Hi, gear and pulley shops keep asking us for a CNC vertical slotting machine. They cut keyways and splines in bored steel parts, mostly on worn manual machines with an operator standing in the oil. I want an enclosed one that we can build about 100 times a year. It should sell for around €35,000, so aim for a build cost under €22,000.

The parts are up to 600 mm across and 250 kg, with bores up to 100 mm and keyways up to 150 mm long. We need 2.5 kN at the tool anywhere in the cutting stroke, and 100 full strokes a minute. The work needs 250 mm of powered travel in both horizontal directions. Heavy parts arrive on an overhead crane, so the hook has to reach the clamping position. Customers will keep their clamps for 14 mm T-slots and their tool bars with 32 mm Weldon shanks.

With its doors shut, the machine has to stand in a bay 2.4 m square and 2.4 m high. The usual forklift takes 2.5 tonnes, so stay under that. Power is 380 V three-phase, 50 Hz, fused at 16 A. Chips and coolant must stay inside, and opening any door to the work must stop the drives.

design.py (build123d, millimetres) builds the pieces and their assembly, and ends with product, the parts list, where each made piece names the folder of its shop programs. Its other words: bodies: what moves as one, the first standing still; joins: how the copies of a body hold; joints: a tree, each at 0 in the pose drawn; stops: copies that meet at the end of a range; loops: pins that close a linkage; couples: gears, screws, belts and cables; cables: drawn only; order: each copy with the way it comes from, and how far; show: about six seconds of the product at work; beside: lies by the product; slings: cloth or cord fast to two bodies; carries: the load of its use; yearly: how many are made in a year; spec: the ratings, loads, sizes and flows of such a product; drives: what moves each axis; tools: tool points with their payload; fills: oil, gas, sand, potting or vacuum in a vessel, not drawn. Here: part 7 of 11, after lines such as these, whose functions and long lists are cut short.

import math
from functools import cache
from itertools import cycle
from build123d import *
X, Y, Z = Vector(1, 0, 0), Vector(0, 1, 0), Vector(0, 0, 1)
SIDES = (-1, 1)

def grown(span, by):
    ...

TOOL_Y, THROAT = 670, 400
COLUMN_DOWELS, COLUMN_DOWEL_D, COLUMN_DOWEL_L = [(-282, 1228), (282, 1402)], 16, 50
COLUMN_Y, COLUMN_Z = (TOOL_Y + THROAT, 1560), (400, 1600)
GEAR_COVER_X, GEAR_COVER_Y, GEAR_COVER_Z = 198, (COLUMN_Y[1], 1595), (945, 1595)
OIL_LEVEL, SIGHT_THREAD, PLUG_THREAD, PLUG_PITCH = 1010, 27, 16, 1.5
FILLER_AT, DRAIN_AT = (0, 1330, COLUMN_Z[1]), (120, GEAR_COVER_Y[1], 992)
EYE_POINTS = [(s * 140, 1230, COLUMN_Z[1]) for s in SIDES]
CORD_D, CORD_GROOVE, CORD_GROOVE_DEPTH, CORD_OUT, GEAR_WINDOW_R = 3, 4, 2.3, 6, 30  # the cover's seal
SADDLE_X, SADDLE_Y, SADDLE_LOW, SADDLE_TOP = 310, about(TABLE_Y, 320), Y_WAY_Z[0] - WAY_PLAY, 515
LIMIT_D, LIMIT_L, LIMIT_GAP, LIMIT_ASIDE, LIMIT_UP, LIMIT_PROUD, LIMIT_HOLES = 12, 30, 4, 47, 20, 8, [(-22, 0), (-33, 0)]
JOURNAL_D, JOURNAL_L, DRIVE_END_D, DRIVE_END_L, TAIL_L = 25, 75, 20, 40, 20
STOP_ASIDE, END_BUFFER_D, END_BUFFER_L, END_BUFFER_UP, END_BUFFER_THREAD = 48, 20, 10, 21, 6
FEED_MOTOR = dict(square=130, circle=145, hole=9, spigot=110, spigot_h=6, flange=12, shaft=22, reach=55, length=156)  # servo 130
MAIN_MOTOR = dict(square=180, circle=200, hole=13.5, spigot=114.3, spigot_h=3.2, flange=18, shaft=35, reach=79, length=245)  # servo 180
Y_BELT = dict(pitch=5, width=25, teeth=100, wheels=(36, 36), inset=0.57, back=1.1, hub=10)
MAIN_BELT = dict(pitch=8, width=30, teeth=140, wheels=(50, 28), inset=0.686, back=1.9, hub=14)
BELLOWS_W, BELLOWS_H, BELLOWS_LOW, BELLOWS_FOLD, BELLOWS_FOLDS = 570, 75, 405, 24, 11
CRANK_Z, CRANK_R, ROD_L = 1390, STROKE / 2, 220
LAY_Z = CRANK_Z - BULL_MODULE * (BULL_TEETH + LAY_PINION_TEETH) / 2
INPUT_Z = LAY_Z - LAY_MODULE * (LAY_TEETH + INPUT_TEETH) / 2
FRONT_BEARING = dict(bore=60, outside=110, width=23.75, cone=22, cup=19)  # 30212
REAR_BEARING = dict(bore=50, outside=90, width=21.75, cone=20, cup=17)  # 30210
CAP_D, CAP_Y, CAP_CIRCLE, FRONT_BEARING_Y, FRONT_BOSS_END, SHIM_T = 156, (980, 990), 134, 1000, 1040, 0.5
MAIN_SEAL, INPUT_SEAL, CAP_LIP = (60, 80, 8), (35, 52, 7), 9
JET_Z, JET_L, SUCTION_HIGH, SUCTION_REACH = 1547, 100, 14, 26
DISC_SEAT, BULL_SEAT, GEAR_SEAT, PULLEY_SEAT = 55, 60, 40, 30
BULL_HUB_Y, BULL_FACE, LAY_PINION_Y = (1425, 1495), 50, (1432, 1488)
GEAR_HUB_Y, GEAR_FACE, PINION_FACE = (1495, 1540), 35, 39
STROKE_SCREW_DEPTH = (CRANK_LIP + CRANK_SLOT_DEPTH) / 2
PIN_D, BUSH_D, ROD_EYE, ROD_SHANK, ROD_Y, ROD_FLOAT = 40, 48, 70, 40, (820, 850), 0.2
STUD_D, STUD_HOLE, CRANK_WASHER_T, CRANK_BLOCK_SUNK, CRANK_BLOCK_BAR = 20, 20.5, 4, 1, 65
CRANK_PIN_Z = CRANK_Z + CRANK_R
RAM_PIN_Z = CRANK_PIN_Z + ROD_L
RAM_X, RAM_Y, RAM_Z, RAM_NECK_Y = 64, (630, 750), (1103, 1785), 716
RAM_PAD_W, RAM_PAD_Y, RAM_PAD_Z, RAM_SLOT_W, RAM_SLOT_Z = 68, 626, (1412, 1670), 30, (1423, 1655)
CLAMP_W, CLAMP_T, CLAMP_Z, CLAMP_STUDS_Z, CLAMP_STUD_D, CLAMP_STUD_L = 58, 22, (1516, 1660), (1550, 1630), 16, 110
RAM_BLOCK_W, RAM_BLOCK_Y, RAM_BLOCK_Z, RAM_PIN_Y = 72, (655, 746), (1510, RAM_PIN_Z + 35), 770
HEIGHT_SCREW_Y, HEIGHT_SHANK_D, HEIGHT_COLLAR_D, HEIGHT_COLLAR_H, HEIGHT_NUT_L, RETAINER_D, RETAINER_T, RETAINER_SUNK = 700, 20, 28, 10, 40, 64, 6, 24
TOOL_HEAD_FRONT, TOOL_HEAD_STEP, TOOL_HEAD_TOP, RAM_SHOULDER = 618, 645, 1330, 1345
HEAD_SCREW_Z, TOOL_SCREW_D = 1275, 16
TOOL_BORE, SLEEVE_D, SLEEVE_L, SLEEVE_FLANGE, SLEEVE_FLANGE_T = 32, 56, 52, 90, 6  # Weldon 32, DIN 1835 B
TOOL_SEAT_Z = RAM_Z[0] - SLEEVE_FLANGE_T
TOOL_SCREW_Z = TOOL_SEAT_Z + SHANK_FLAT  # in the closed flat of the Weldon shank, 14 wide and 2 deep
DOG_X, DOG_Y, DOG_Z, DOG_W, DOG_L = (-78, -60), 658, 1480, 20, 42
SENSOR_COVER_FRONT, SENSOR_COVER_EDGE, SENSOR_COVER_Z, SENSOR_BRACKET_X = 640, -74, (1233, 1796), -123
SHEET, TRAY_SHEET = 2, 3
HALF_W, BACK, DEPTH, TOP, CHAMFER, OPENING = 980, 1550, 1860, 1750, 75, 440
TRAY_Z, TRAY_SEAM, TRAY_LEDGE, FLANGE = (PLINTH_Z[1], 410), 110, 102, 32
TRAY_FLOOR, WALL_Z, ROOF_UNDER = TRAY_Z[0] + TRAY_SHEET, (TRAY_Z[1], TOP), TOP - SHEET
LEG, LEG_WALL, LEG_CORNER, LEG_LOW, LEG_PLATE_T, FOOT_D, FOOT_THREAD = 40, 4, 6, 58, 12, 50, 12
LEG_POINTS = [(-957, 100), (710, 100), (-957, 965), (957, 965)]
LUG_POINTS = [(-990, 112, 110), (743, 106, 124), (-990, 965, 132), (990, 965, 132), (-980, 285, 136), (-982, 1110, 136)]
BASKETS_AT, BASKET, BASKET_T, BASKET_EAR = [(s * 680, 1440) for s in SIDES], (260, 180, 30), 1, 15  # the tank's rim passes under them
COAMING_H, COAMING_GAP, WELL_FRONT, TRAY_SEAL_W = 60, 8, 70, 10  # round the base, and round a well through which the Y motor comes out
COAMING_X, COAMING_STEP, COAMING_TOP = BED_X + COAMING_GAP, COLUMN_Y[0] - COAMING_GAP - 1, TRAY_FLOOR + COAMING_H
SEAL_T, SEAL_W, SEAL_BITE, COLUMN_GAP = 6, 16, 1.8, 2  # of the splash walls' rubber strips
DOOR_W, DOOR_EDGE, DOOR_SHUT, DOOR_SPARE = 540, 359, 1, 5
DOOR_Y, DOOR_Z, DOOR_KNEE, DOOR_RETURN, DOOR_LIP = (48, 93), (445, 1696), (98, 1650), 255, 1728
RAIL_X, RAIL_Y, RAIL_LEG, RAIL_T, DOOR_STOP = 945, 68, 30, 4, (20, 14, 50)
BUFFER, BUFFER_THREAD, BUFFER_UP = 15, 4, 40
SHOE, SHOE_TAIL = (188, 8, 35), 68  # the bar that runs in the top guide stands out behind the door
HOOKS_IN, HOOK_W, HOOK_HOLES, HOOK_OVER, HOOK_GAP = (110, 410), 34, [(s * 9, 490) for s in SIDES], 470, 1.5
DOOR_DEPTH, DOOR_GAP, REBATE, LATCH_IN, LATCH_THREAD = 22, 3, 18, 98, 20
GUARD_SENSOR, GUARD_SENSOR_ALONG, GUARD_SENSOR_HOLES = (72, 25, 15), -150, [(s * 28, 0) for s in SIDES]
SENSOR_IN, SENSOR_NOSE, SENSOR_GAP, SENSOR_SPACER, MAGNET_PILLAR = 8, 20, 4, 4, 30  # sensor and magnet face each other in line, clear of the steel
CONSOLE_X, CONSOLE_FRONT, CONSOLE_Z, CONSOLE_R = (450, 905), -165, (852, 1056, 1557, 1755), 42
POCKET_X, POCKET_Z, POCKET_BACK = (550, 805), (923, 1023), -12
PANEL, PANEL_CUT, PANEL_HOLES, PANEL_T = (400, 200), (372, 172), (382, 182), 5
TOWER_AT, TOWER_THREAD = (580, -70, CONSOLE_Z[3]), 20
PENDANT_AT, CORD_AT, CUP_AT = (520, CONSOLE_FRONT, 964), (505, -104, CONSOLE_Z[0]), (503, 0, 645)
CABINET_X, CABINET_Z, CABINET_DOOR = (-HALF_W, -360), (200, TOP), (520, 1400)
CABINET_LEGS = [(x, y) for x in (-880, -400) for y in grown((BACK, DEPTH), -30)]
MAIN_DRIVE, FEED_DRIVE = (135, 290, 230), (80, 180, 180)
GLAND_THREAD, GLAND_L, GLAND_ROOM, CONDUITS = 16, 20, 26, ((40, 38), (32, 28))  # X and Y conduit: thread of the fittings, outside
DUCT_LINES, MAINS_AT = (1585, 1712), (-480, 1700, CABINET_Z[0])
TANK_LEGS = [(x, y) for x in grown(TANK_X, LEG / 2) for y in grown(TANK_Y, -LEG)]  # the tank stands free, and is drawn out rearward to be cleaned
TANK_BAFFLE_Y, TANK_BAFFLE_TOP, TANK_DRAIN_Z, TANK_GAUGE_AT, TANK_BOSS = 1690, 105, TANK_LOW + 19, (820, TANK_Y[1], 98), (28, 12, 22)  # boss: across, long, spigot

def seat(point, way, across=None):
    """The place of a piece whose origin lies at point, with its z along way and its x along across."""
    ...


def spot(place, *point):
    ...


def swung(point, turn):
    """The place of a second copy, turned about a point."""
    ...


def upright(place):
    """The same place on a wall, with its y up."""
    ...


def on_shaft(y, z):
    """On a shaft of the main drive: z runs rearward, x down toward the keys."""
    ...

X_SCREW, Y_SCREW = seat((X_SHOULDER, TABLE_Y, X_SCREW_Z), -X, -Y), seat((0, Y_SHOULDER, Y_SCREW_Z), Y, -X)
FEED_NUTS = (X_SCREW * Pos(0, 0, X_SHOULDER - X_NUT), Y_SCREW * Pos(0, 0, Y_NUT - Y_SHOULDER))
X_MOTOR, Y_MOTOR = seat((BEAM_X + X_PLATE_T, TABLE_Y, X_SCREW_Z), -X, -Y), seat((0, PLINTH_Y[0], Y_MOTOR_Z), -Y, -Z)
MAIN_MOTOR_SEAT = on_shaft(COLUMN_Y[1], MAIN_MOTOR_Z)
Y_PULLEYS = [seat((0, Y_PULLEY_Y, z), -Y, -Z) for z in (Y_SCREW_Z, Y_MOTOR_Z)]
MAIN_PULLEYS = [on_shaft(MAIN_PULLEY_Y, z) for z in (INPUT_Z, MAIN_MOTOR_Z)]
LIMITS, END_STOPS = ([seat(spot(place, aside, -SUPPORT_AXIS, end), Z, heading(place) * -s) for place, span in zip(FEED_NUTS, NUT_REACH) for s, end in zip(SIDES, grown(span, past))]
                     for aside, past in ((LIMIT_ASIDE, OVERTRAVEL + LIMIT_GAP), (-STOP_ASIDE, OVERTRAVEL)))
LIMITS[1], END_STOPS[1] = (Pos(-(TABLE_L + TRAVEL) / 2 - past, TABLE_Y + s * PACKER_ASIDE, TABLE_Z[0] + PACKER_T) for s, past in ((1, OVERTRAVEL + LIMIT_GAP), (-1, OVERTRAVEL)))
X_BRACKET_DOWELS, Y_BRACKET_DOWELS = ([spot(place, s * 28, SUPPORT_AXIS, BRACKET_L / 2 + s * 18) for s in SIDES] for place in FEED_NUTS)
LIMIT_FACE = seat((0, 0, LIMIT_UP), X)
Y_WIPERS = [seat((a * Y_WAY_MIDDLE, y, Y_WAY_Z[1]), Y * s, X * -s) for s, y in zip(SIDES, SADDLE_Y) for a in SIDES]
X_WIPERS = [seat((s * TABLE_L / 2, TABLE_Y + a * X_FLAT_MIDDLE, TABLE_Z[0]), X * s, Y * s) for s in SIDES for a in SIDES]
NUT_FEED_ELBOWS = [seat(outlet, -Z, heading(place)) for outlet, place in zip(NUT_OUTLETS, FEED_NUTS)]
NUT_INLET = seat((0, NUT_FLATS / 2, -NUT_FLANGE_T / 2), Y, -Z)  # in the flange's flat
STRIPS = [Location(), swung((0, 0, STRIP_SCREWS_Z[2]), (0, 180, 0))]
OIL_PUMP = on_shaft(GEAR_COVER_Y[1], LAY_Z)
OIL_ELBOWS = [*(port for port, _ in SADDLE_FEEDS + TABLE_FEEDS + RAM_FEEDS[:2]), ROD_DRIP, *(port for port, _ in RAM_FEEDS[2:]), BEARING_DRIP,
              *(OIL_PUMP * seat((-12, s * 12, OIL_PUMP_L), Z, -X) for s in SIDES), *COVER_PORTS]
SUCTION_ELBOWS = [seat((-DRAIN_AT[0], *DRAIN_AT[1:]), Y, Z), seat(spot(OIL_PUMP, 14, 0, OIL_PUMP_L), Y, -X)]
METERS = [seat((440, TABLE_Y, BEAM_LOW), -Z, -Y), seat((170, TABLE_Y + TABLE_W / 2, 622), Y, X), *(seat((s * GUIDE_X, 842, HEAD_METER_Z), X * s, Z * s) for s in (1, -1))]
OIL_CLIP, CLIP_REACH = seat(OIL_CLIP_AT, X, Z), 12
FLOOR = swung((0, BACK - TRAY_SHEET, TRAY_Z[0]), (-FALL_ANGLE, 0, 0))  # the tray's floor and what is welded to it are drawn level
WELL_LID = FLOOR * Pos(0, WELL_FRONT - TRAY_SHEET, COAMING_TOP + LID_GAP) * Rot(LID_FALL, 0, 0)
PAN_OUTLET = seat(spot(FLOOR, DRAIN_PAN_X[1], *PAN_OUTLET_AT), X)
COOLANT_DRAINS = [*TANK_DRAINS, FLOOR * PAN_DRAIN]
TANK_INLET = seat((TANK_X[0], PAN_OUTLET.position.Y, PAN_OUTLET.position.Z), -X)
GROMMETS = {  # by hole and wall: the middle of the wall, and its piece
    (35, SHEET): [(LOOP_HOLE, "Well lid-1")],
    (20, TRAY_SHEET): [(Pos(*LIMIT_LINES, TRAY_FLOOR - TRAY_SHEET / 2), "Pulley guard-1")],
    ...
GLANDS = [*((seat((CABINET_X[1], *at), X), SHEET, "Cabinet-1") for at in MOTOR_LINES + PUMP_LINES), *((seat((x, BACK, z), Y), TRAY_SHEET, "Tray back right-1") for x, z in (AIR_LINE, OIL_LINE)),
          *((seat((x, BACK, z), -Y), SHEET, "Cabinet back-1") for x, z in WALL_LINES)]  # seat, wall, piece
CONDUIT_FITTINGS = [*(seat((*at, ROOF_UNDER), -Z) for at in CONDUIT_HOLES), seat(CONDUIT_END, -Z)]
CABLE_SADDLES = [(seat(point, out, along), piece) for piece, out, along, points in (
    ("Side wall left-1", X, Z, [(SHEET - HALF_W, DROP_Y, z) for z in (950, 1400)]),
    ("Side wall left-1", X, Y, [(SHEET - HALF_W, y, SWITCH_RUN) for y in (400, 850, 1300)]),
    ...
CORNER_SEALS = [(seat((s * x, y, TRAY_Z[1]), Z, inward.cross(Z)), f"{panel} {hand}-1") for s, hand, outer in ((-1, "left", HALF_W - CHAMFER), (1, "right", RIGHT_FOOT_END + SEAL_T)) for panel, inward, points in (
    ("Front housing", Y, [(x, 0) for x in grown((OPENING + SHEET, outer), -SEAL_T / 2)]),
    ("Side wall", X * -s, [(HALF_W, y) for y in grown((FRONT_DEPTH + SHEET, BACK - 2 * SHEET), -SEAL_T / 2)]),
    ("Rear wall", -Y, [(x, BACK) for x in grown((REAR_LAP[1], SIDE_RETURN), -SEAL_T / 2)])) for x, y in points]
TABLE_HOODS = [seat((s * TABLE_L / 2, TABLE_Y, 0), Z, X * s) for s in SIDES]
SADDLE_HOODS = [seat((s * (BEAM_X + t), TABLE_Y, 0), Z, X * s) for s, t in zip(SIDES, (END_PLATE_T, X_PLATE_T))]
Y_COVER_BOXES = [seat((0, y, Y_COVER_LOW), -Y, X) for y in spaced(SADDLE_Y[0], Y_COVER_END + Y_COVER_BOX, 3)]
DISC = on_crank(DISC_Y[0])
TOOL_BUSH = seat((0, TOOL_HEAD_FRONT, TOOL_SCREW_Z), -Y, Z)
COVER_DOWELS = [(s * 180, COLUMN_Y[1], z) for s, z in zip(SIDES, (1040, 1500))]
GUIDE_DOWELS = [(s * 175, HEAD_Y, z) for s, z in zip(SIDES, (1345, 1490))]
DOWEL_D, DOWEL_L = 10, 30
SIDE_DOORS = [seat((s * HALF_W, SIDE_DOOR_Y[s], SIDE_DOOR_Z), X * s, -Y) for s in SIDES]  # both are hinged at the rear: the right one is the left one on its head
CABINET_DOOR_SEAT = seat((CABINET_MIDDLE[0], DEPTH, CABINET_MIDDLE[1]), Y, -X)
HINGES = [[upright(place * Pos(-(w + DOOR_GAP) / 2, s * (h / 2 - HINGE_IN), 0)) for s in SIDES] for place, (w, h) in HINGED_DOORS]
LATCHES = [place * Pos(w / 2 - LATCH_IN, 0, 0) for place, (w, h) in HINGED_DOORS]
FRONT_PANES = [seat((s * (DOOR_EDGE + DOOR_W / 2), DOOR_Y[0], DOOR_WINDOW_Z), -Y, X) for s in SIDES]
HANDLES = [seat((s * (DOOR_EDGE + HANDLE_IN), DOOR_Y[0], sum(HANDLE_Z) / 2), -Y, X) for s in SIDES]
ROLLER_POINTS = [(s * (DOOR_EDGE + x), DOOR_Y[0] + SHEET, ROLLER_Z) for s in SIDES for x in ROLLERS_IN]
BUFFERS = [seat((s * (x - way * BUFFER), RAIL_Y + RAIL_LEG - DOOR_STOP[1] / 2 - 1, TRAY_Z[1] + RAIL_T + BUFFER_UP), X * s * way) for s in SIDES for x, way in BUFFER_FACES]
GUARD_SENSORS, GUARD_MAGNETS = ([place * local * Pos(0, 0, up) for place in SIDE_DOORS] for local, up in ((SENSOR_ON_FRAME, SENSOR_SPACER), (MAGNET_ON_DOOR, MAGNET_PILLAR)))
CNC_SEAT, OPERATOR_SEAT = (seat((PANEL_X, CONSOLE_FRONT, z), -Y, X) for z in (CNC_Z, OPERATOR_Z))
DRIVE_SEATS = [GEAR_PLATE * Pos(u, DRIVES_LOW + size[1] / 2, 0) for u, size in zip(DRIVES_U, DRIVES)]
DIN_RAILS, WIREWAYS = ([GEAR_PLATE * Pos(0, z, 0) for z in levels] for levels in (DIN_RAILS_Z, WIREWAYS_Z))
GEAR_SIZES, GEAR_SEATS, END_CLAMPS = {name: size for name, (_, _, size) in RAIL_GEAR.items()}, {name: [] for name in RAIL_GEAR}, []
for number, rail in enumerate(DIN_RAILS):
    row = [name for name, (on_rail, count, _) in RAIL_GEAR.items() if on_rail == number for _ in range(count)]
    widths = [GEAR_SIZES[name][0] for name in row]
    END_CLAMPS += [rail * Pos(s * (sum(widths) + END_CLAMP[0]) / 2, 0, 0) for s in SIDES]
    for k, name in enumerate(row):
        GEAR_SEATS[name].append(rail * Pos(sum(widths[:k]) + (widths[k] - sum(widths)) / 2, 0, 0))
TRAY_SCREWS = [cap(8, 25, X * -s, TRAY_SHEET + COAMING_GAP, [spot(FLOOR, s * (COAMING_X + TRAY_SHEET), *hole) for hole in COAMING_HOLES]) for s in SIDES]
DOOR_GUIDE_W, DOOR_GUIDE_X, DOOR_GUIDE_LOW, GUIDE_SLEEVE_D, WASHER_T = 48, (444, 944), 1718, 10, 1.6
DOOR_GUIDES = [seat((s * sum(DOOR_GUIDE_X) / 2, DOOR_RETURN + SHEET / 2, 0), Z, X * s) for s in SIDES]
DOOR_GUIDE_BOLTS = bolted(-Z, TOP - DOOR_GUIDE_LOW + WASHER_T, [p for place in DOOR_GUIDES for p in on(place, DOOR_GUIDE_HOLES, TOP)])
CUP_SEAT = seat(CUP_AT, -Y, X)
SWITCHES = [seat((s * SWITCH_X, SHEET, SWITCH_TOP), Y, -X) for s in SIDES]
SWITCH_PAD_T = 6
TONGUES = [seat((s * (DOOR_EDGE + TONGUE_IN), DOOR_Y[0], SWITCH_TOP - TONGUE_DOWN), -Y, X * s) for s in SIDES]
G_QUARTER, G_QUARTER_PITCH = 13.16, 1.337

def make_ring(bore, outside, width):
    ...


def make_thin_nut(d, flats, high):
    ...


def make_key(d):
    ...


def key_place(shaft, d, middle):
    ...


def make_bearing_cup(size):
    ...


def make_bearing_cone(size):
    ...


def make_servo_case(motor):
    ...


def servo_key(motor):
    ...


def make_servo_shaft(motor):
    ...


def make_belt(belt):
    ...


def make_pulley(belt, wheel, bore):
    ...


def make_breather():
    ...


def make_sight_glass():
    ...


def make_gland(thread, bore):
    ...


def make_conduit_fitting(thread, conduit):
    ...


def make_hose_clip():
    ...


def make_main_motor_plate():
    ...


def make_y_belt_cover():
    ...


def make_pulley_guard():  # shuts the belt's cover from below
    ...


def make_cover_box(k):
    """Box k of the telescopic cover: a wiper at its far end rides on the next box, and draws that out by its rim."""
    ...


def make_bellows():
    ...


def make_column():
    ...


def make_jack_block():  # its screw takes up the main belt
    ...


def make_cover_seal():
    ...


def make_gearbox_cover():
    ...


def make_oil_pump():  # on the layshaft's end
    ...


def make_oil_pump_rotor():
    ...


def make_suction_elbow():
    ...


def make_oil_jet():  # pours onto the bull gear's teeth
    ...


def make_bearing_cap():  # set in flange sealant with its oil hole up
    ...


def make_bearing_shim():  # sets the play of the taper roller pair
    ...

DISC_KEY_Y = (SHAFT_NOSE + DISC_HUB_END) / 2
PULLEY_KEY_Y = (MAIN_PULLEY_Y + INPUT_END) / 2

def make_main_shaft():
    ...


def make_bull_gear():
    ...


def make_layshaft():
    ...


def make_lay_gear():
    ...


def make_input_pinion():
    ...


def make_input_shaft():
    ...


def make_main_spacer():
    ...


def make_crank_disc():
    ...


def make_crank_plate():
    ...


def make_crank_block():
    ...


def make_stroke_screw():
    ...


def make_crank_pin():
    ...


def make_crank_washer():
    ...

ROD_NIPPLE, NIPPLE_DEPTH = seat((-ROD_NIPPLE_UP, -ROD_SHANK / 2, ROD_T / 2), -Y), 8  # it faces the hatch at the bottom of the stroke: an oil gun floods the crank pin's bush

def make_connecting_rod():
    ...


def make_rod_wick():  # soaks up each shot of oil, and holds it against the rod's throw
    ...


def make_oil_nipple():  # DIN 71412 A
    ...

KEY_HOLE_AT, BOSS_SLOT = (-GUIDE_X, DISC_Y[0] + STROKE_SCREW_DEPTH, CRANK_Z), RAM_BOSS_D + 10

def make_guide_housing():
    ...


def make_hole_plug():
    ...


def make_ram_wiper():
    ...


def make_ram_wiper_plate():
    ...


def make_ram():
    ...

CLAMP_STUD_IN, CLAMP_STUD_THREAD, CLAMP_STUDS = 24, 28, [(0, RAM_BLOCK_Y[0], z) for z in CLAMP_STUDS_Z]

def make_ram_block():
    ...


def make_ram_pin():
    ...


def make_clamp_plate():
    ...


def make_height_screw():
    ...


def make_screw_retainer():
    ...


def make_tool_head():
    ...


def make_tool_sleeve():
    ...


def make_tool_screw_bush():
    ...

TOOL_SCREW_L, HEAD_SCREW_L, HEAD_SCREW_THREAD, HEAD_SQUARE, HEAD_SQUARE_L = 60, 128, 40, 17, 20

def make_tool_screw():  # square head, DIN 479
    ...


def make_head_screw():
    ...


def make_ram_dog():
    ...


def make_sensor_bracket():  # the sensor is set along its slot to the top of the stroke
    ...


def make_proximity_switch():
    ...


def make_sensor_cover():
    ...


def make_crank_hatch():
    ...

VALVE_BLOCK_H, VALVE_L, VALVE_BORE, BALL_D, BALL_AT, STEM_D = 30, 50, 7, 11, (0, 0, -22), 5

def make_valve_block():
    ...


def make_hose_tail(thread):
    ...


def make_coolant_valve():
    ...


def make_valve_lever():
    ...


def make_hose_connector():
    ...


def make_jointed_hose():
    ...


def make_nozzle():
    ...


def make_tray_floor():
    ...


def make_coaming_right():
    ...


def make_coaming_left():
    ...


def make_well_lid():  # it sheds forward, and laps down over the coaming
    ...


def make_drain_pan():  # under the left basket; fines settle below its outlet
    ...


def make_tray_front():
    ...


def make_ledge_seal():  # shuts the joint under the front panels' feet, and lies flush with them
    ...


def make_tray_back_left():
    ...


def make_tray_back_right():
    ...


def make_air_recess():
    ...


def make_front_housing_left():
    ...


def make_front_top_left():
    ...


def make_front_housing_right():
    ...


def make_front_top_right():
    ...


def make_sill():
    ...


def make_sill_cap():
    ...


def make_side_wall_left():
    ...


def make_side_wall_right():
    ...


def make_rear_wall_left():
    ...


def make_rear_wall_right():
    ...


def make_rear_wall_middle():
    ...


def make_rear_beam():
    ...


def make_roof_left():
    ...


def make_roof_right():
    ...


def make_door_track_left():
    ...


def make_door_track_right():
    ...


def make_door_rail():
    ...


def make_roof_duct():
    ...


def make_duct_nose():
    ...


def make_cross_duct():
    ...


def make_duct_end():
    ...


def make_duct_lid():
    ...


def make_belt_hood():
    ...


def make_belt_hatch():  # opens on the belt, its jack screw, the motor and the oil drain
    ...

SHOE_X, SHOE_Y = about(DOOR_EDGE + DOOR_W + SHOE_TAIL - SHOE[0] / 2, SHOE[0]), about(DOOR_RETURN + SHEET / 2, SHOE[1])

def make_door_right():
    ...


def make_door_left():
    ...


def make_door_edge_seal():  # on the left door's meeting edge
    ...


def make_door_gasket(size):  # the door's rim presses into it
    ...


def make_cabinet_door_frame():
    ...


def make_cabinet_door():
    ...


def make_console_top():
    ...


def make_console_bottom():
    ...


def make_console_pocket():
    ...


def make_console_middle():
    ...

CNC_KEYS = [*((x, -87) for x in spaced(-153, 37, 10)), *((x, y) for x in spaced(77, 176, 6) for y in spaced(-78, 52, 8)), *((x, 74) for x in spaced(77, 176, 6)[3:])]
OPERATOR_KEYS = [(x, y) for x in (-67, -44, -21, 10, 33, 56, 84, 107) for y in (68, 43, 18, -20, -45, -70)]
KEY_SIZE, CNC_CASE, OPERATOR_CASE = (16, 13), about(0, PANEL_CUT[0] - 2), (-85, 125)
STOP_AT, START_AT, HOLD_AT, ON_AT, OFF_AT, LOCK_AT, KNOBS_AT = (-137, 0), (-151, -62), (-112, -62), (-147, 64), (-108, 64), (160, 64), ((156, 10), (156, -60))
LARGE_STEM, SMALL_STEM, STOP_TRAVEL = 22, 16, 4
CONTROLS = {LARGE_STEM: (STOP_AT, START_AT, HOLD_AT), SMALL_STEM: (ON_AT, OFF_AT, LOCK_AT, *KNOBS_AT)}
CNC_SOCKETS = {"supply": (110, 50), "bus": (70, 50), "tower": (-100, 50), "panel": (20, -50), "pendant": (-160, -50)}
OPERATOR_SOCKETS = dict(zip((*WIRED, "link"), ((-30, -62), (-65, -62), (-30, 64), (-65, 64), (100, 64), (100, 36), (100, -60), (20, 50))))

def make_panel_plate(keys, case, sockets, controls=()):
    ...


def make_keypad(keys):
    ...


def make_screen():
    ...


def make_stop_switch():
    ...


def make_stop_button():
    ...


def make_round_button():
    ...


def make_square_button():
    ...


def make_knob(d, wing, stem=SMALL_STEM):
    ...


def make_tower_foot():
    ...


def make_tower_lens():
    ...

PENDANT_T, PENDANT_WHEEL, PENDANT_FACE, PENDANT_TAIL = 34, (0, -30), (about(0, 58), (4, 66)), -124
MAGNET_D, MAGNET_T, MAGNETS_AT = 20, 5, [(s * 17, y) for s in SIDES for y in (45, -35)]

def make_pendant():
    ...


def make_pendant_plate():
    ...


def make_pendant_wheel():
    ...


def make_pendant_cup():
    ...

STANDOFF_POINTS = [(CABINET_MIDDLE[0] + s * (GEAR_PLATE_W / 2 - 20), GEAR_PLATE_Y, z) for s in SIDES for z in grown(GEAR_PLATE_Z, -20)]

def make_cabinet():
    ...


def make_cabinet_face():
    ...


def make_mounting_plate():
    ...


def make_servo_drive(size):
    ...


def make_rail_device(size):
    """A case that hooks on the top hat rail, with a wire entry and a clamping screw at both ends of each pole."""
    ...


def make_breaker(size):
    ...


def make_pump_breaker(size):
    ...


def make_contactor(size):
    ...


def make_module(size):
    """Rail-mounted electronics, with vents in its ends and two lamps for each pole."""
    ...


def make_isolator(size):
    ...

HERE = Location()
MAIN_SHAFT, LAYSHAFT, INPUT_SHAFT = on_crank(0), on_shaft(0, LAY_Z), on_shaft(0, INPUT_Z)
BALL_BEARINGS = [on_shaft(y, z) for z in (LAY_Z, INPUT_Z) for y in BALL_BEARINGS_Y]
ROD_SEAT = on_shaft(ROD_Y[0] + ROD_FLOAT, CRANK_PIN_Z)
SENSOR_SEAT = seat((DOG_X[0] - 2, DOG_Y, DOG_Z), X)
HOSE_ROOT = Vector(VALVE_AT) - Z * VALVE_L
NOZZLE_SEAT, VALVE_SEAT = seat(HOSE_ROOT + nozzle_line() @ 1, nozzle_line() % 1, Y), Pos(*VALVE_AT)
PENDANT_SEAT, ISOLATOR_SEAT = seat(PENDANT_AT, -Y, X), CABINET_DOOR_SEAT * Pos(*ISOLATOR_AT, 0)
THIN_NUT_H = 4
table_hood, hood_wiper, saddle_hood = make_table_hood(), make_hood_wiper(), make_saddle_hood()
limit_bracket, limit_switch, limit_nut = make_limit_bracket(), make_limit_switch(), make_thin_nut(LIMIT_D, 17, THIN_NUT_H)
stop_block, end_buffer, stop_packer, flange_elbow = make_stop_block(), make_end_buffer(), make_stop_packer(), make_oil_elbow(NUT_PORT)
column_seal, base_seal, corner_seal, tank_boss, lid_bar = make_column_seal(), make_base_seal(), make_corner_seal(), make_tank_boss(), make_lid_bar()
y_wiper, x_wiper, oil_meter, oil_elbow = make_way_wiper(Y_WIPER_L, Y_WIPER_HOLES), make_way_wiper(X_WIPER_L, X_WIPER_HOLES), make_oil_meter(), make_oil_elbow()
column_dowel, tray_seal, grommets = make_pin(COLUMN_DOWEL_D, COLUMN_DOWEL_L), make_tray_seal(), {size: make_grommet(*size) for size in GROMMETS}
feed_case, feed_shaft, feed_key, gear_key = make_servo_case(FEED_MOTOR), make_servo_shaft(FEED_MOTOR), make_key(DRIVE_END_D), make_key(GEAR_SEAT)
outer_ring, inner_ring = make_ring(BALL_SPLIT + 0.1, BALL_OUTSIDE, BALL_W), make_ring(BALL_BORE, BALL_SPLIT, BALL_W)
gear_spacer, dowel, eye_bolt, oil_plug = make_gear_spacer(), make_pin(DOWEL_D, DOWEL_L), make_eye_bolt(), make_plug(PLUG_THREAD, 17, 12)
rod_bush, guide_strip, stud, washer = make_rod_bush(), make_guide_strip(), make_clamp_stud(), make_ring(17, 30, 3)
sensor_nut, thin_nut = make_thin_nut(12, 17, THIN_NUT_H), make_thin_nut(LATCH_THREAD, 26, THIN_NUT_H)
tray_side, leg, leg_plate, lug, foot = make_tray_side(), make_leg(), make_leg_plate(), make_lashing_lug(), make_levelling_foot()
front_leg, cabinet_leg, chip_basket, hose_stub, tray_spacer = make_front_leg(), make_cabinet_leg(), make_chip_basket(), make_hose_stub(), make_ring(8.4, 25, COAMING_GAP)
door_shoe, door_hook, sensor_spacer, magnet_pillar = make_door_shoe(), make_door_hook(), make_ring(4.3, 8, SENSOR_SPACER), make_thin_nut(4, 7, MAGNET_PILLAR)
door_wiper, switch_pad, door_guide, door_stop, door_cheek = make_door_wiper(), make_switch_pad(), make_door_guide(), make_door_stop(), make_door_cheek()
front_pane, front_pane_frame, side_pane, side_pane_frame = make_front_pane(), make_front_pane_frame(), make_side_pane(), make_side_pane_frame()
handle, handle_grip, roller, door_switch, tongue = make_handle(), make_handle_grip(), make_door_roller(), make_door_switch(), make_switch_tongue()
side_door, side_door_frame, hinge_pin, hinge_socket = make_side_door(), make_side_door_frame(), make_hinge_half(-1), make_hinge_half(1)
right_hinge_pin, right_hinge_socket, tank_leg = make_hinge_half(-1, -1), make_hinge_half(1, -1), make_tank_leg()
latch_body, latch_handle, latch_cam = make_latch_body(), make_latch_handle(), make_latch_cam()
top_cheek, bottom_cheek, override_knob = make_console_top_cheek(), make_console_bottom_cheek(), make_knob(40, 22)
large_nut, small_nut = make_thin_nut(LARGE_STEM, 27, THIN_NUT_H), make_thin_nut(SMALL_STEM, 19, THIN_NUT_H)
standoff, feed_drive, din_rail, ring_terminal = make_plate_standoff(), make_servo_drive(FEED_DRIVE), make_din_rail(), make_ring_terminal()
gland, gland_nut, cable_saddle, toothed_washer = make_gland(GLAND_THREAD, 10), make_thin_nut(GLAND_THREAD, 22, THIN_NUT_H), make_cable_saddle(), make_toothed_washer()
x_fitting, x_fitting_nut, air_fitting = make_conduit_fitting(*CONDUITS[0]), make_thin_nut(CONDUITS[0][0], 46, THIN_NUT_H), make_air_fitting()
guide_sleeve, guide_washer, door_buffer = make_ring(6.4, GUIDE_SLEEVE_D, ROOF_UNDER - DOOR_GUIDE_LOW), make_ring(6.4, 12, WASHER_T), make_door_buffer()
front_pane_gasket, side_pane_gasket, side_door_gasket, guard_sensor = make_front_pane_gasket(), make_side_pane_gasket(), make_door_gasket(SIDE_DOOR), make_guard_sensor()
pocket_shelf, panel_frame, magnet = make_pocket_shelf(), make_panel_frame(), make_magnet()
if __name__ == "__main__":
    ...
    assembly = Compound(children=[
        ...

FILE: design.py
        Y_PULLEYS[0] * make_belt(Y_BELT),  # Y belt-1
        key_place(Y_SCREW * Rot(0, 0, -90), DRIVE_END_D, -JOURNAL_L - DRIVE_END_L / 2) * feed_key,  # Feed key-1
        key_place(Y_MOTOR, FEED_MOTOR["shaft"], servo_key(FEED_MOTOR)) * feed_key,  # Feed key-2
        HERE * make_y_belt_cover(),  # Y belt cover-1
        HERE * make_pulley_guard(),  # Pulley guard-1
        *[place * limit_bracket for place in LIMITS],  # Limit bracket
        *[place * LIMIT_FACE * limit_switch for place in LIMITS],  # Limit switch
        *[place * LIMIT_FACE * Pos(0, 0, z) * limit_nut for place in LIMITS for z in (-LIMIT_PROUD, -LIMIT_PROUD - SHEET - THIN_NUT_H)],  # Limit nut
        *[place * stop_block for place in END_STOPS],  # Stop block
        *[place * stop_packer for place in (LIMITS[1], END_STOPS[1])],  # Stop packer
        *[place * seat((-END_BUFFER_L, 0, END_BUFFER_UP), X) * end_buffer for place in END_STOPS],  # End buffer
        *[place * y_wiper for place in Y_WIPERS],  # Y way wiper
        *[place * x_wiper for place in X_WIPERS],  # X way wiper

        *[place * oil_meter for place in METERS],  # Oil distributor
        *[place * oil_elbow for place in OIL_ELBOWS + NUT_FEED_ELBOWS],  # Oil elbow
        *[place * NUT_INLET * flange_elbow for place in FEED_NUTS],  # Flange elbow
        OIL_CLIP * make_hose_clip(),  # Hose clip-1
        *[place * table_hood for place in TABLE_HOODS],  # Table hood
        *[place * hood_wiper for place in SADDLE_HOODS],  # Hood wiper
        *[place * saddle_hood for place in SADDLE_HOODS],  # Saddle hood
        Y_COVER_BOXES[0] * make_cover_box(0),  # Y cover outer-1
        Y_COVER_BOXES[1] * make_cover_box(1),  # Y cover middle-1
        Y_COVER_BOXES[2] * make_cover_box(2),  # Y cover inner-1
        seat((0, SADDLE_Y[1], BELLOWS_LOW), Y, -X) * make_bellows(),  # Bellows-1

        HERE * make_column(),  # Column-1
        *[Pos(x, y, COLUMN_Z[0] - COLUMN_DOWEL_L / 2) * column_dowel for x, y in COLUMN_DOWELS],  # Column dowel
        HERE * make_gearbox_cover(),  # Gearbox cover-1
        Pos(0, COLUMN_Y[1] + CORD_GROOVE_DEPTH - CORD_D / 2, 0) * Plane.XZ.location * make_cover_seal(),  # Cover seal-1
        *[seat(Vector(point) - way * DOWEL_L / 2, way) * dowel for way, points in ((Y, COVER_DOWELS + GUIDE_DOWELS), (Z, X_BRACKET_DOWELS + Y_BRACKET_DOWELS)) for point in points],  # Dowel
        *[Pos(*point) * eye_bolt for point in EYE_POINTS],  # Eye bolt
        *[place * oil_plug for place in (seat(DRAIN_AT, Y), *(drain * Pos(0, 0, TANK_BOSS[1]) for drain in COOLANT_DRAINS))],  # Oil plug
        seat(FILLER_AT, Z) * make_breather(),  # Breather-1
        seat((0, COLUMN_Y[0], OIL_LEVEL), -Y) * make_sight_glass(),  # Sight glass-1
        MAIN_SHAFT * make_main_shaft(),  # Main shaft-1
        MAIN_SHAFT * make_bull_gear(),  # Bull gear-1
        key_place(MAIN_SHAFT, BULL_SEAT, sum(BULL_HUB_Y) / 2) * make_key(BULL_SEAT),  # Bull gear key-1
        key_place(MAIN_SHAFT, DISC_SEAT, DISC_KEY_Y) * make_key(DISC_SEAT),  # Disc key-1
        on_shaft(BULL_HUB_Y[1], CRANK_Z) * make_main_spacer(),  # Main spacer-1
        on_shaft(FRONT_BEARING_Y, CRANK_Z) * make_bearing_cup(FRONT_BEARING),  # Front bearing cup-1
        on_shaft(FRONT_BEARING_Y, CRANK_Z) * make_bearing_cone(FRONT_BEARING),  # Front bearing cone-1
        seat((0, COLUMN_Y[1] + REAR_BEARING["width"], CRANK_Z), -Y) * make_bearing_cup(REAR_BEARING),  # Rear bearing cup-1
        seat((0, COLUMN_Y[1] + REAR_BEARING["width"], CRANK_Z), -Y) * make_bearing_cone(REAR_BEARING),  # Rear bearing cone-1
        on_shaft(CAP_Y[0], CRANK_Z) * make_bearing_cap(),  # Bearing cap-1
        on_shaft(CAP_Y[1], CRANK_Z) * make_bearing_shim(),  # Bearing shim-1
        on_shaft(CAP_Y[0], CRANK_Z) * make_ring(*MAIN_SEAL),  # Main shaft seal-1
        LAYSHAFT * make_layshaft(),  # Layshaft-1
        LAYSHAFT * make_lay_gear(),  # Lay gear-1
        INPUT_SHAFT * make_input_shaft(),  # Input shaft-1
        INPUT_SHAFT * make_input_pinion(),  # Input pinion-1
        *[key_place(shaft, GEAR_SEAT, sum(GEAR_HUB_Y) / 2) * gear_key for shaft in (LAYSHAFT, INPUT_SHAFT)],  # Gear key
        *[on_shaft(GEAR_HUB_Y[1], z) * gear_spacer for z in (LAY_Z, INPUT_Z)],  # Gear spacer
        *[place * outer_ring for place in BALL_BEARINGS],  # Bearing outer ring
        *[place * inner_ring for place in BALL_BEARINGS],  # Bearing inner ring
        on_shaft(GEAR_COVER_Y[1] - INPUT_SEAL[2], INPUT_Z) * make_ring(*INPUT_SEAL),  # Input shaft seal-1
        OIL_PUMP * make_oil_pump(),  # Gear oil pump-1
        OIL_PUMP * make_oil_pump_rotor(),  # Gear oil pump rotor-1
        *[place * make_suction_elbow() for place in SUCTION_ELBOWS],  # Suction elbow
        seat((0, COLUMN_Y[1], JET_Z), -Y) * make_oil_jet(),  # Oil jet-1
        HERE * make_main_motor_plate(),  # Main motor plate-1
        HERE * make_jack_block(),  # Jack block-1
        MAIN_MOTOR_SEAT * make_servo_case(MAIN_MOTOR),  # Main motor case-1
        MAIN_MOTOR_SEAT * make_servo_shaft(MAIN_MOTOR),  # Main motor shaft-1
        MAIN_PULLEYS[0] * make_pulley(MAIN_BELT, 0, PULLEY_SEAT),  # Input pulley-1
        MAIN_PULLEYS[1] * make_pulley(MAIN_BELT, 1, MAIN_MOTOR["shaft"]),  # Main motor pulley-1
        MAIN_PULLEYS[0] * make_belt(MAIN_BELT),  # Main belt-1
        key_place(INPUT_SHAFT, PULLEY_SEAT, PULLEY_KEY_Y) * make_key(PULLEY_SEAT),  # Input pulley key-1
        key_place(MAIN_MOTOR_SEAT, MAIN_MOTOR["shaft"], servo_key(MAIN_MOTOR)) * make_key(MAIN_MOTOR["shaft"]),  # Main motor key-1

        DISC * make_crank_disc(),  # Crank disc-1
        DISC * make_crank_plate(),  # Crank plate-1
        DISC * make_crank_block(),  # Crank block-1
        DISC * seat((0, 0, STROKE_SCREW_DEPTH), X) * make_stroke_screw(),  # Stroke screw-1
        on_shaft(ROD_Y[0], CRANK_PIN_Z) * make_crank_pin(),  # Crank pin-1
        on_shaft(ROD_Y[0] - CRANK_WASHER_T, CRANK_PIN_Z) * make_crank_washer(),  # Crank washer-1
        ROD_SEAT * make_connecting_rod(),  # Connecting rod-1
        ROD_SEAT * make_rod_wick(),  # Rod wick-1
        ROD_SEAT * ROD_NIPPLE * make_oil_nipple(),  # Oil nipple-1
        *[ROD_SEAT * Pos(x, 0, 0) * rod_bush for x in (0, -ROD_L)],  # Rod bush
        HERE * make_guide_housing(),  # Guide housing-1
        seat(KEY_HOLE_AT, -X) * make_hole_plug(),  # Hole plug-1
        *[place * guide_strip for place in STRIPS],  # Guide strip
        HERE * make_ram_wiper(),  # Ram wiper-1
        HERE * make_ram_wiper_plate(),  # Ram wiper plate-1
        HERE * make_ram(),  # Ram-1
        HERE * make_ram_block(),  # Ram block-1
        on_shaft(RAM_PIN_Y, RAM_PIN_Z) * make_ram_pin(),  # Ram pin-1
        HERE * make_clamp_plate(),  # Clamp plate-1
        *[seat((0, RAM_BLOCK_Y[0] + CLAMP_STUD_IN - CLAMP_STUD_L, z), -Y) * stud for z in CLAMP_STUDS_Z],  # Clamp stud
        *[seat((0, RAM_PAD_Y - CLAMP_T, z), -Y) * washer for z in CLAMP_STUDS_Z],  # Clamp washer
        Pos(0, HEIGHT_SCREW_Y, RAM_Z[1] - RETAINER_SUNK) * make_height_screw(),  # Height screw-1
        Pos(0, HEIGHT_SCREW_Y, RAM_Z[1] - RETAINER_SUNK) * make_screw_retainer(),  # Screw retainer-1
        HERE * make_tool_head(),  # Tool head-1
        Pos(0, TOOL_Y, TOOL_SEAT_Z) * make_tool_sleeve(),  # Tool sleeve-1
        TOOL_BUSH * make_tool_screw_bush(),  # Tool screw bush-1
        seat((0, TOOL_Y - TOOL_BORE / 2 - TOOL_SCREW_L, TOOL_SCREW_Z), -Y) * make_tool_screw(),  # Tool screw-1
        seat((0, TOOL_HEAD_FRONT, HEAD_SCREW_Z), -Y) * make_head_screw(),  # Head screw-1
        HERE * make_ram_dog(),  # Ram dog-1
        HERE * make_sensor_bracket(),  # Sensor bracket-1
        SENSOR_SEAT * make_proximity_switch(),  # Proximity switch-1
        *[seat((x, DOG_Y, DOG_Z), X) * sensor_nut for x in (SENSOR_BRACKET_X - TRAY_SHEET - THIN_NUT_H, SENSOR_BRACKET_X)],  # Sensor nut
        HERE * make_sensor_cover(),  # Sensor cover-1
        HERE * make_crank_hatch(),  # Crank hatch-1
        HERE * make_valve_block(),  # Valve block-1
        VALVE_SEAT * make_coolant_valve(),  # Coolant valve-1
        VALVE_SEAT * Pos(*BALL_AT) * make_valve_lever(),  # Valve lever-1
        VALVE_SEAT * Pos(0, 0, VALVE_BLOCK_H) * make_hose_tail(G_QUARTER),  # Valve hose tail-1
        Pos(HOSE_ROOT) * make_hose_connector(),  # Hose connector-1
        Pos(HOSE_ROOT) * make_jointed_hose(),  # Jointed hose-1
        NOZZLE_SEAT * make_nozzle(),  # Nozzle-1

        FLOOR * make_tray_floor(),  # Tray floor-1
        FLOOR * make_coaming_left(),  # Coaming left-1
        FLOOR * make_coaming_right(),  # Coaming right-1
        *[seat(point + screws.way * TRAY_SHEET, screws.way) * tray_spacer for screws in TRAY_SCREWS for point in screws.points],  # Tray spacer
        WELL_LID * make_well_lid(),  # Well lid-1
        *[FLOOR * Pos(*at, TRAY_FLOOR) * chip_basket for at in BASKETS_AT],  # Chip basket
        FLOOR * make_drain_pan(),  # Drain pan-1
        *[place * hose_stub for place in (PAN_OUTLET, TANK_INLET)],  # Hose stub
        HERE * make_tray_front(),  # Tray front-1
        *[place * tray_side for place in (swung((0, (TRAY_SEAM + BACK - TRAY_SHEET) / 2, 0), (0, 0, 180)), HERE)],  # Tray side
        HERE * make_tray_back_left(),  # Tray back left-1
        HERE * make_tray_back_right(),  # Tray back right-1
        HERE * make_air_recess(),  # Air recess-1
        *[FLOOR * Pos(0, 0, COAMING_TOP - TRAY_SEAL_W / 2) * Rot(0, turn, 0) * tray_seal for turn in (180, 0)],  # Tray seal
        *[place * grommets[20, TRAY_SHEET] for place, _ in GROMMETS[20, TRAY_SHEET]],  # Grommet 20x3
        *[place * grommets[35, SHEET] for place, _ in GROMMETS[35, SHEET]],  # Grommet 35x2
        *[place * grommets[16, SHEET] for place, _ in GROMMETS[16, SHEET]],  # Grommet 16x2
        *[place * grommets[20, SHEET] for place, _ in GROMMETS[20, SHEET]],  # Grommet 20x2
        *[place * grommets[50, SHEET] for place, _ in GROMMETS[50, SHEET]],  # Grommet 50x2
        *[place * gland for place, _, _ in GLANDS],  # Cable gland
        *[place * Pos(0, 0, -wall - THIN_NUT_H) * gland_nut for place, wall, _ in GLANDS],  # Gland nut
        *[place * x_fitting for place in CONDUIT_FITTINGS[::2]],  # X conduit gland
        *[place * Pos(0, 0, -wall - THIN_NUT_H) * x_fitting_nut for place, wall in zip(CONDUIT_FITTINGS[::2], (SHEET, TRAY_SHEET))],  # X conduit nut
        CONDUIT_FITTINGS[1] * make_conduit_fitting(*CONDUITS[1]),  # Y conduit gland-1
        CONDUIT_FITTINGS[1] * Pos(0, 0, -SHEET - THIN_NUT_H) * make_thin_nut(CONDUITS[1][0], 36, THIN_NUT_H),  # Y conduit nut-1
        *[place * cable_saddle for place, _ in CABLE_SADDLES],  # Cable saddle
        *[Pos(x, y, LEG_LOW + LEG_PLATE_T) * front_leg for x, y in LEG_POINTS[:2]],  # Front leg
        *[Pos(x, y, LEG_LOW + LEG_PLATE_T) * leg for x, y in LEG_POINTS[2:]],  # Leg
        *[Pos(x, y, LEG_LOW + LEG_PLATE_T) * cabinet_leg for x, y in CABINET_LEGS],  # Cabinet leg
        *[Pos(x, y, LEG_LOW + LEG_PLATE_T) * tank_leg for x, y in TANK_LEGS],  # Tank leg
        *[Pos(x, y, LEG_LOW) * leg_plate for x, y in LEG_POINTS + TANK_LEGS + CABINET_LEGS],  # Leg plate
        *[Pos(x, y, 0) * foot for x, y in LEG_POINTS + TANK_LEGS + CABINET_LEGS],  # Levelling foot
        *[Pos(*point) * lug for point in LUG_POINTS],  # Lashing lug
        HERE * make_front_housing_left(),  # Front housing left-1
        HERE * make_front_housing_right(),  # Front housing right-1
        HERE * make_front_top_left(),  # Front top left-1
        HERE * make_front_top_right(),  # Front top right-1
        *[Pos(s * (OPENING - 1.5), 0, 0) * door_wiper for s in SIDES],  # Door wiper
        HERE * make_sill(),  # Sill-1
        HERE * make_sill_cap(),  # Sill cap-1
        HERE * make_side_wall_left(),  # Side wall left-1
        HERE * make_side_wall_right(),  # Side wall right-1
        HERE * make_rear_wall_left(),  # Rear wall left-1
        HERE * make_rear_wall_right(),  # Rear wall right-1
        HERE * make_rear_wall_middle(),  # Rear wall middle-1
        *[seat((0, BACK - 2 * SHEET - SEAL_T / 2, 0), Z, X * s) * column_seal for s in SIDES],  # Column seal
        *[seat((0, BACK - TRAY_SHEET - SEAL_T / 2, 0), Z, X * s) * base_seal for s in SIDES],  # Base seal
        *[place * corner_seal for place, _ in CORNER_SEALS],  # Corner seal
        HERE * make_ledge_seal(),  # Ledge seal-1
        HERE * make_rear_beam(),  # Rear beam-1
        HERE * make_roof_left(),  # Roof left-1
        HERE * make_roof_right(),  # Roof right-1
        HERE * make_door_track_left(),  # Door track left-1
        HERE * make_door_track_right(),  # Door track right-1
        *[place * door_guide for place in DOOR_GUIDES],  # Door guide
        *[Pos(p.X, p.Y, DOOR_GUIDE_LOW) * guide_sleeve for p in DOOR_GUIDE_BOLTS.points],  # Guide sleeve
        *[Pos(p.X, p.Y, DOOR_GUIDE_LOW - WASHER_T) * guide_washer for p in DOOR_GUIDE_BOLTS.points],  # Guide washer
        HERE * make_door_rail(),  # Door rail-1
        *[Pos(spot(place, 0, 0, -DOOR_STOP[0] / 2) - Z * BUFFER_UP) * door_stop for place in BUFFERS],  # Door stop
        *[place * door_buffer for place in BUFFERS],  # Door buffer
        HERE * make_roof_duct(),  # Roof duct-1
        HERE * make_duct_nose(),  # Duct nose-1
        HERE * make_cross_duct(),  # Cross duct-1
        HERE * make_duct_end(),  # Duct end-1
        HERE * make_duct_lid(),  # Duct lid-1
        HERE * make_belt_hood(),  # Belt hood-1
        HERE * make_belt_hatch(),  # Belt hatch-1

        HERE * make_door_left(),  # Door left-1
        HERE * make_door_right(),  # Door right-1
        *[Pos(s * (DOOR_EDGE + x), 0, 0) * door_cheek for s in SIDES for x in (SHEET / 2, DOOR_W - SHEET / 2)],  # Door cheek
        *[Pos(s * sum(SHOE_X) / 2, sum(SHOE_Y) / 2, DOOR_Z[1] + SHOE[2] / 2) * door_shoe for s in SIDES],  # Door shoe
        *[Pos(s * (DOOR_EDGE + x), 0, 0) * door_hook for s in SIDES for x in HOOKS_IN],  # Door hook
        HERE * make_door_edge_seal(),  # Door edge seal-1
        *[place * front_pane for place in FRONT_PANES],  # Front pane
        *[place * front_pane_gasket for place in FRONT_PANES],  # Front pane gasket
        *[place * front_pane_frame for place in FRONT_PANES],  # Front pane frame
        *[place * handle for place in HANDLES],  # Door handle
        *[place * handle_grip for place in HANDLES],  # Handle grip
        *[seat(point, Y) * roller for point in ROLLER_POINTS],  # Door roller
        *[place * switch_pad for place in SWITCHES],  # Switch pad
        *[place * Pos(0, 0, SWITCH_PAD_T) * door_switch for place in SWITCHES],  # Door switch
        *[place * tongue for place in TONGUES],  # Switch tongue
        *[place * side_door_frame for place in SIDE_DOORS],  # Side door frame
        *[place * side_door for place in SIDE_DOORS],  # Side door
        *[place * side_pane for place in SIDE_DOORS],  # Side pane
        *[place * side_pane_frame for place in SIDE_DOORS],  # Side pane frame
        *[place * side_pane_gasket for place in SIDE_DOORS],  # Side pane gasket
        *[place * side_door_gasket for place in SIDE_DOORS],  # Side door gasket
        *[place * guard_sensor for place in GUARD_SENSORS],  # Guard sensor
        *[place * guard_sensor for place in GUARD_MAGNETS],  # Guard magnet
        *[place * Pos(*hole, -SENSOR_SPACER) * sensor_spacer for place in GUARD_SENSORS for hole in GUARD_SENSOR_HOLES],  # Sensor spacer
        *[place * Pos(*hole, -MAGNET_PILLAR) * magnet_pillar for place in GUARD_MAGNETS for hole in GUARD_SENSOR_HOLES],  # Magnet pillar
        *[place * hinge_pin for place in HINGES[0] + HINGES[2]],  # Hinge pin
        *[place * hinge_socket for place in HINGES[0] + HINGES[2]],  # Hinge socket
        *[place * right_hinge_pin for place in HINGES[1]],  # Right hinge pin
        *[place * right_hinge_socket for place in HINGES[1]],  # Right hinge socket
        *[place * latch_body for place in LATCHES],  # Latch body
        *[upright(place) * latch_handle for place in LATCHES],  # Latch handle
        *[place * latch_cam for place in LATCHES],  # Latch cam
        *[place * Pos(0, 0, -SHEET - THIN_NUT_H) * thin_nut for place in (*LATCHES, Pos(*TOWER_AT), seat(CORD_AT, -Z), seat(MAINS_AT, -Z), ISOLATOR_SEAT)],  # Thin nut

        HERE * make_console_bottom(),  # Console bottom-1
        *[Pos(x, 0, 0) * bottom_cheek for x in grown(CONSOLE_X, -SHEET / 2)],  # Console bottom cheek
        HERE * make_console_pocket(),  # Console pocket-1
        *[Pos(0, 0, z) * pocket_shelf for z in grown(POCKET_Z, SHEET / 2)],  # Pocket shelf
        HERE * make_console_middle(),  # Console middle-1
        HERE * make_console_top(),  # Console top-1
        *[Pos(x, 0, 0) * top_cheek for x in grown(CONSOLE_X, -SHEET / 2)],  # Console top cheek
        CNC_SEAT * make_panel_plate(CNC_KEYS, CNC_CASE, list(CNC_SOCKETS.values())),  # CNC unit-1
        CNC_SEAT * panel_frame,  # CNC frame-1
        CNC_SEAT * make_keypad(CNC_KEYS),  # CNC keys-1
        CNC_SEAT * make_screen(),  # CNC screen-1

        OPERATOR_SEAT * make_panel_plate(OPERATOR_KEYS, OPERATOR_CASE, list(OPERATOR_SOCKETS.values()), CONTROLS.items()),  # Operator panel-1
        OPERATOR_SEAT * panel_frame,  # Operator frame-1
        OPERATOR_SEAT * make_keypad(OPERATOR_KEYS),  # Operator keys-1
        OPERATOR_SEAT * Pos(*STOP_AT, PANEL_T) * make_stop_switch(),  # Emergency stop switch-1
        OPERATOR_SEAT * Pos(*STOP_AT, PANEL_T) * make_stop_button(),  # Emergency stop button-1
        OPERATOR_SEAT * Pos(*START_AT, PANEL_T) * make_round_button(),  # Cycle start button-1
        OPERATOR_SEAT * Pos(*HOLD_AT, PANEL_T) * make_round_button(),  # Feed hold button-1
        OPERATOR_SEAT * Pos(*ON_AT, PANEL_T) * make_square_button(),  # Control on button-1
        OPERATOR_SEAT * Pos(*OFF_AT, PANEL_T) * make_square_button(),  # Control off button-1
        OPERATOR_SEAT * Pos(*LOCK_AT, PANEL_T) * make_knob(24, 28),  # Program key switch-1
        *[OPERATOR_SEAT * Pos(*at, PANEL_T) * override_knob for at in KNOBS_AT],  # Override knob
        *[OPERATOR_SEAT * Pos(*at, -THIN_NUT_H) * large_nut for at in CONTROLS[LARGE_STEM]],  # Large button nut
        *[OPERATOR_SEAT * Pos(*at, -THIN_NUT_H) * small_nut for at in CONTROLS[SMALL_STEM]],  # Small button nut
        Pos(*TOWER_AT) * make_tower_foot(),  # Signal tower foot-1
        Pos(*TOWER_AT) * make_tower_lens(),  # Signal tower lens-1
        PENDANT_SEAT * make_pendant(),  # Pendant-1
        PENDANT_SEAT * make_pendant_plate(),  # Pendant plate-1
        *[PENDANT_SEAT * Pos(*at, 0) * magnet for at in MAGNETS_AT],  # Pendant magnet
        PENDANT_SEAT * Pos(*PENDANT_WHEEL, PENDANT_T) * make_pendant_wheel(),  # Pendant wheel-1
        *[PENDANT_SEAT * Pos(s * 15, 30, PENDANT_T + 1) * make_knob(22, 16, 0) for s in SIDES],  # Pendant selector
        CUP_SEAT * make_pendant_cup(),  # Pendant cup-1
        seat(CORD_AT, -Z) * make_gland(LATCH_THREAD, 6),  # Cord gland-1

        HERE * make_cabinet(),  # Cabinet-1
        HERE * make_cabinet_face(),  # Cabinet face-1
        CABINET_DOOR_SEAT * make_cabinet_door_frame(),  # Cabinet door frame-1
        CABINET_DOOR_SEAT * make_cabinet_door(),  # Cabinet door-1
        CABINET_DOOR_SEAT * make_door_gasket(CABINET_DOOR),  # Cabinet door gasket-1
        *[seat((x, BACK + SHEET, z), Y) * standoff for x, _, z in STANDOFF_POINTS],  # Plate standoff
        HERE * make_mounting_plate(),  # Mounting plate-1
        DRIVE_SEATS[0] * make_servo_drive(MAIN_DRIVE),  # Main drive-1
        *[place * feed_drive for place in DRIVE_SEATS[1:]],  # Feed drive
        *[place * din_rail for place in DIN_RAILS],  # DIN rail
        GEAR_SEATS["Supply breaker"][0] * make_breaker(GEAR_SIZES["Supply breaker"]),  # Supply breaker-1
        GEAR_SEATS["Isolator"][0] * make_isolator(GEAR_SIZES["Isolator"]),  # Isolator-1
        GEAR_SEATS["Main breaker"][0] * make_breaker(GEAR_SIZES["Main breaker"]),  # Main breaker-1
        GEAR_SEATS["Line filter"][0] * make_rail_device(GEAR_SIZES["Line filter"]),  # Line filter-1
        GEAR_SEATS["Main contactor"][0] * make_contactor(GEAR_SIZES["Main contactor"]),  # Main contactor-1
        GEAR_SEATS["Pump breaker"][0] * make_pump_breaker(GEAR_SIZES["Pump breaker"]),  # Pump breaker-1
        GEAR_SEATS["Pump contactor"][0] * make_contactor(GEAR_SIZES["Pump contactor"]),  # Pump contactor-1
        GEAR_SEATS["Power supply"][0] * make_module(GEAR_SIZES["Power supply"]),  # Power supply-1
        GEAR_SEATS["Control breaker"][0] * make_breaker(GEAR_SIZES["Control breaker"]),  # Control breaker-1
        GEAR_SEATS["IO module"][0] * make_module(GEAR_SIZES["IO module"]),  # IO module-1
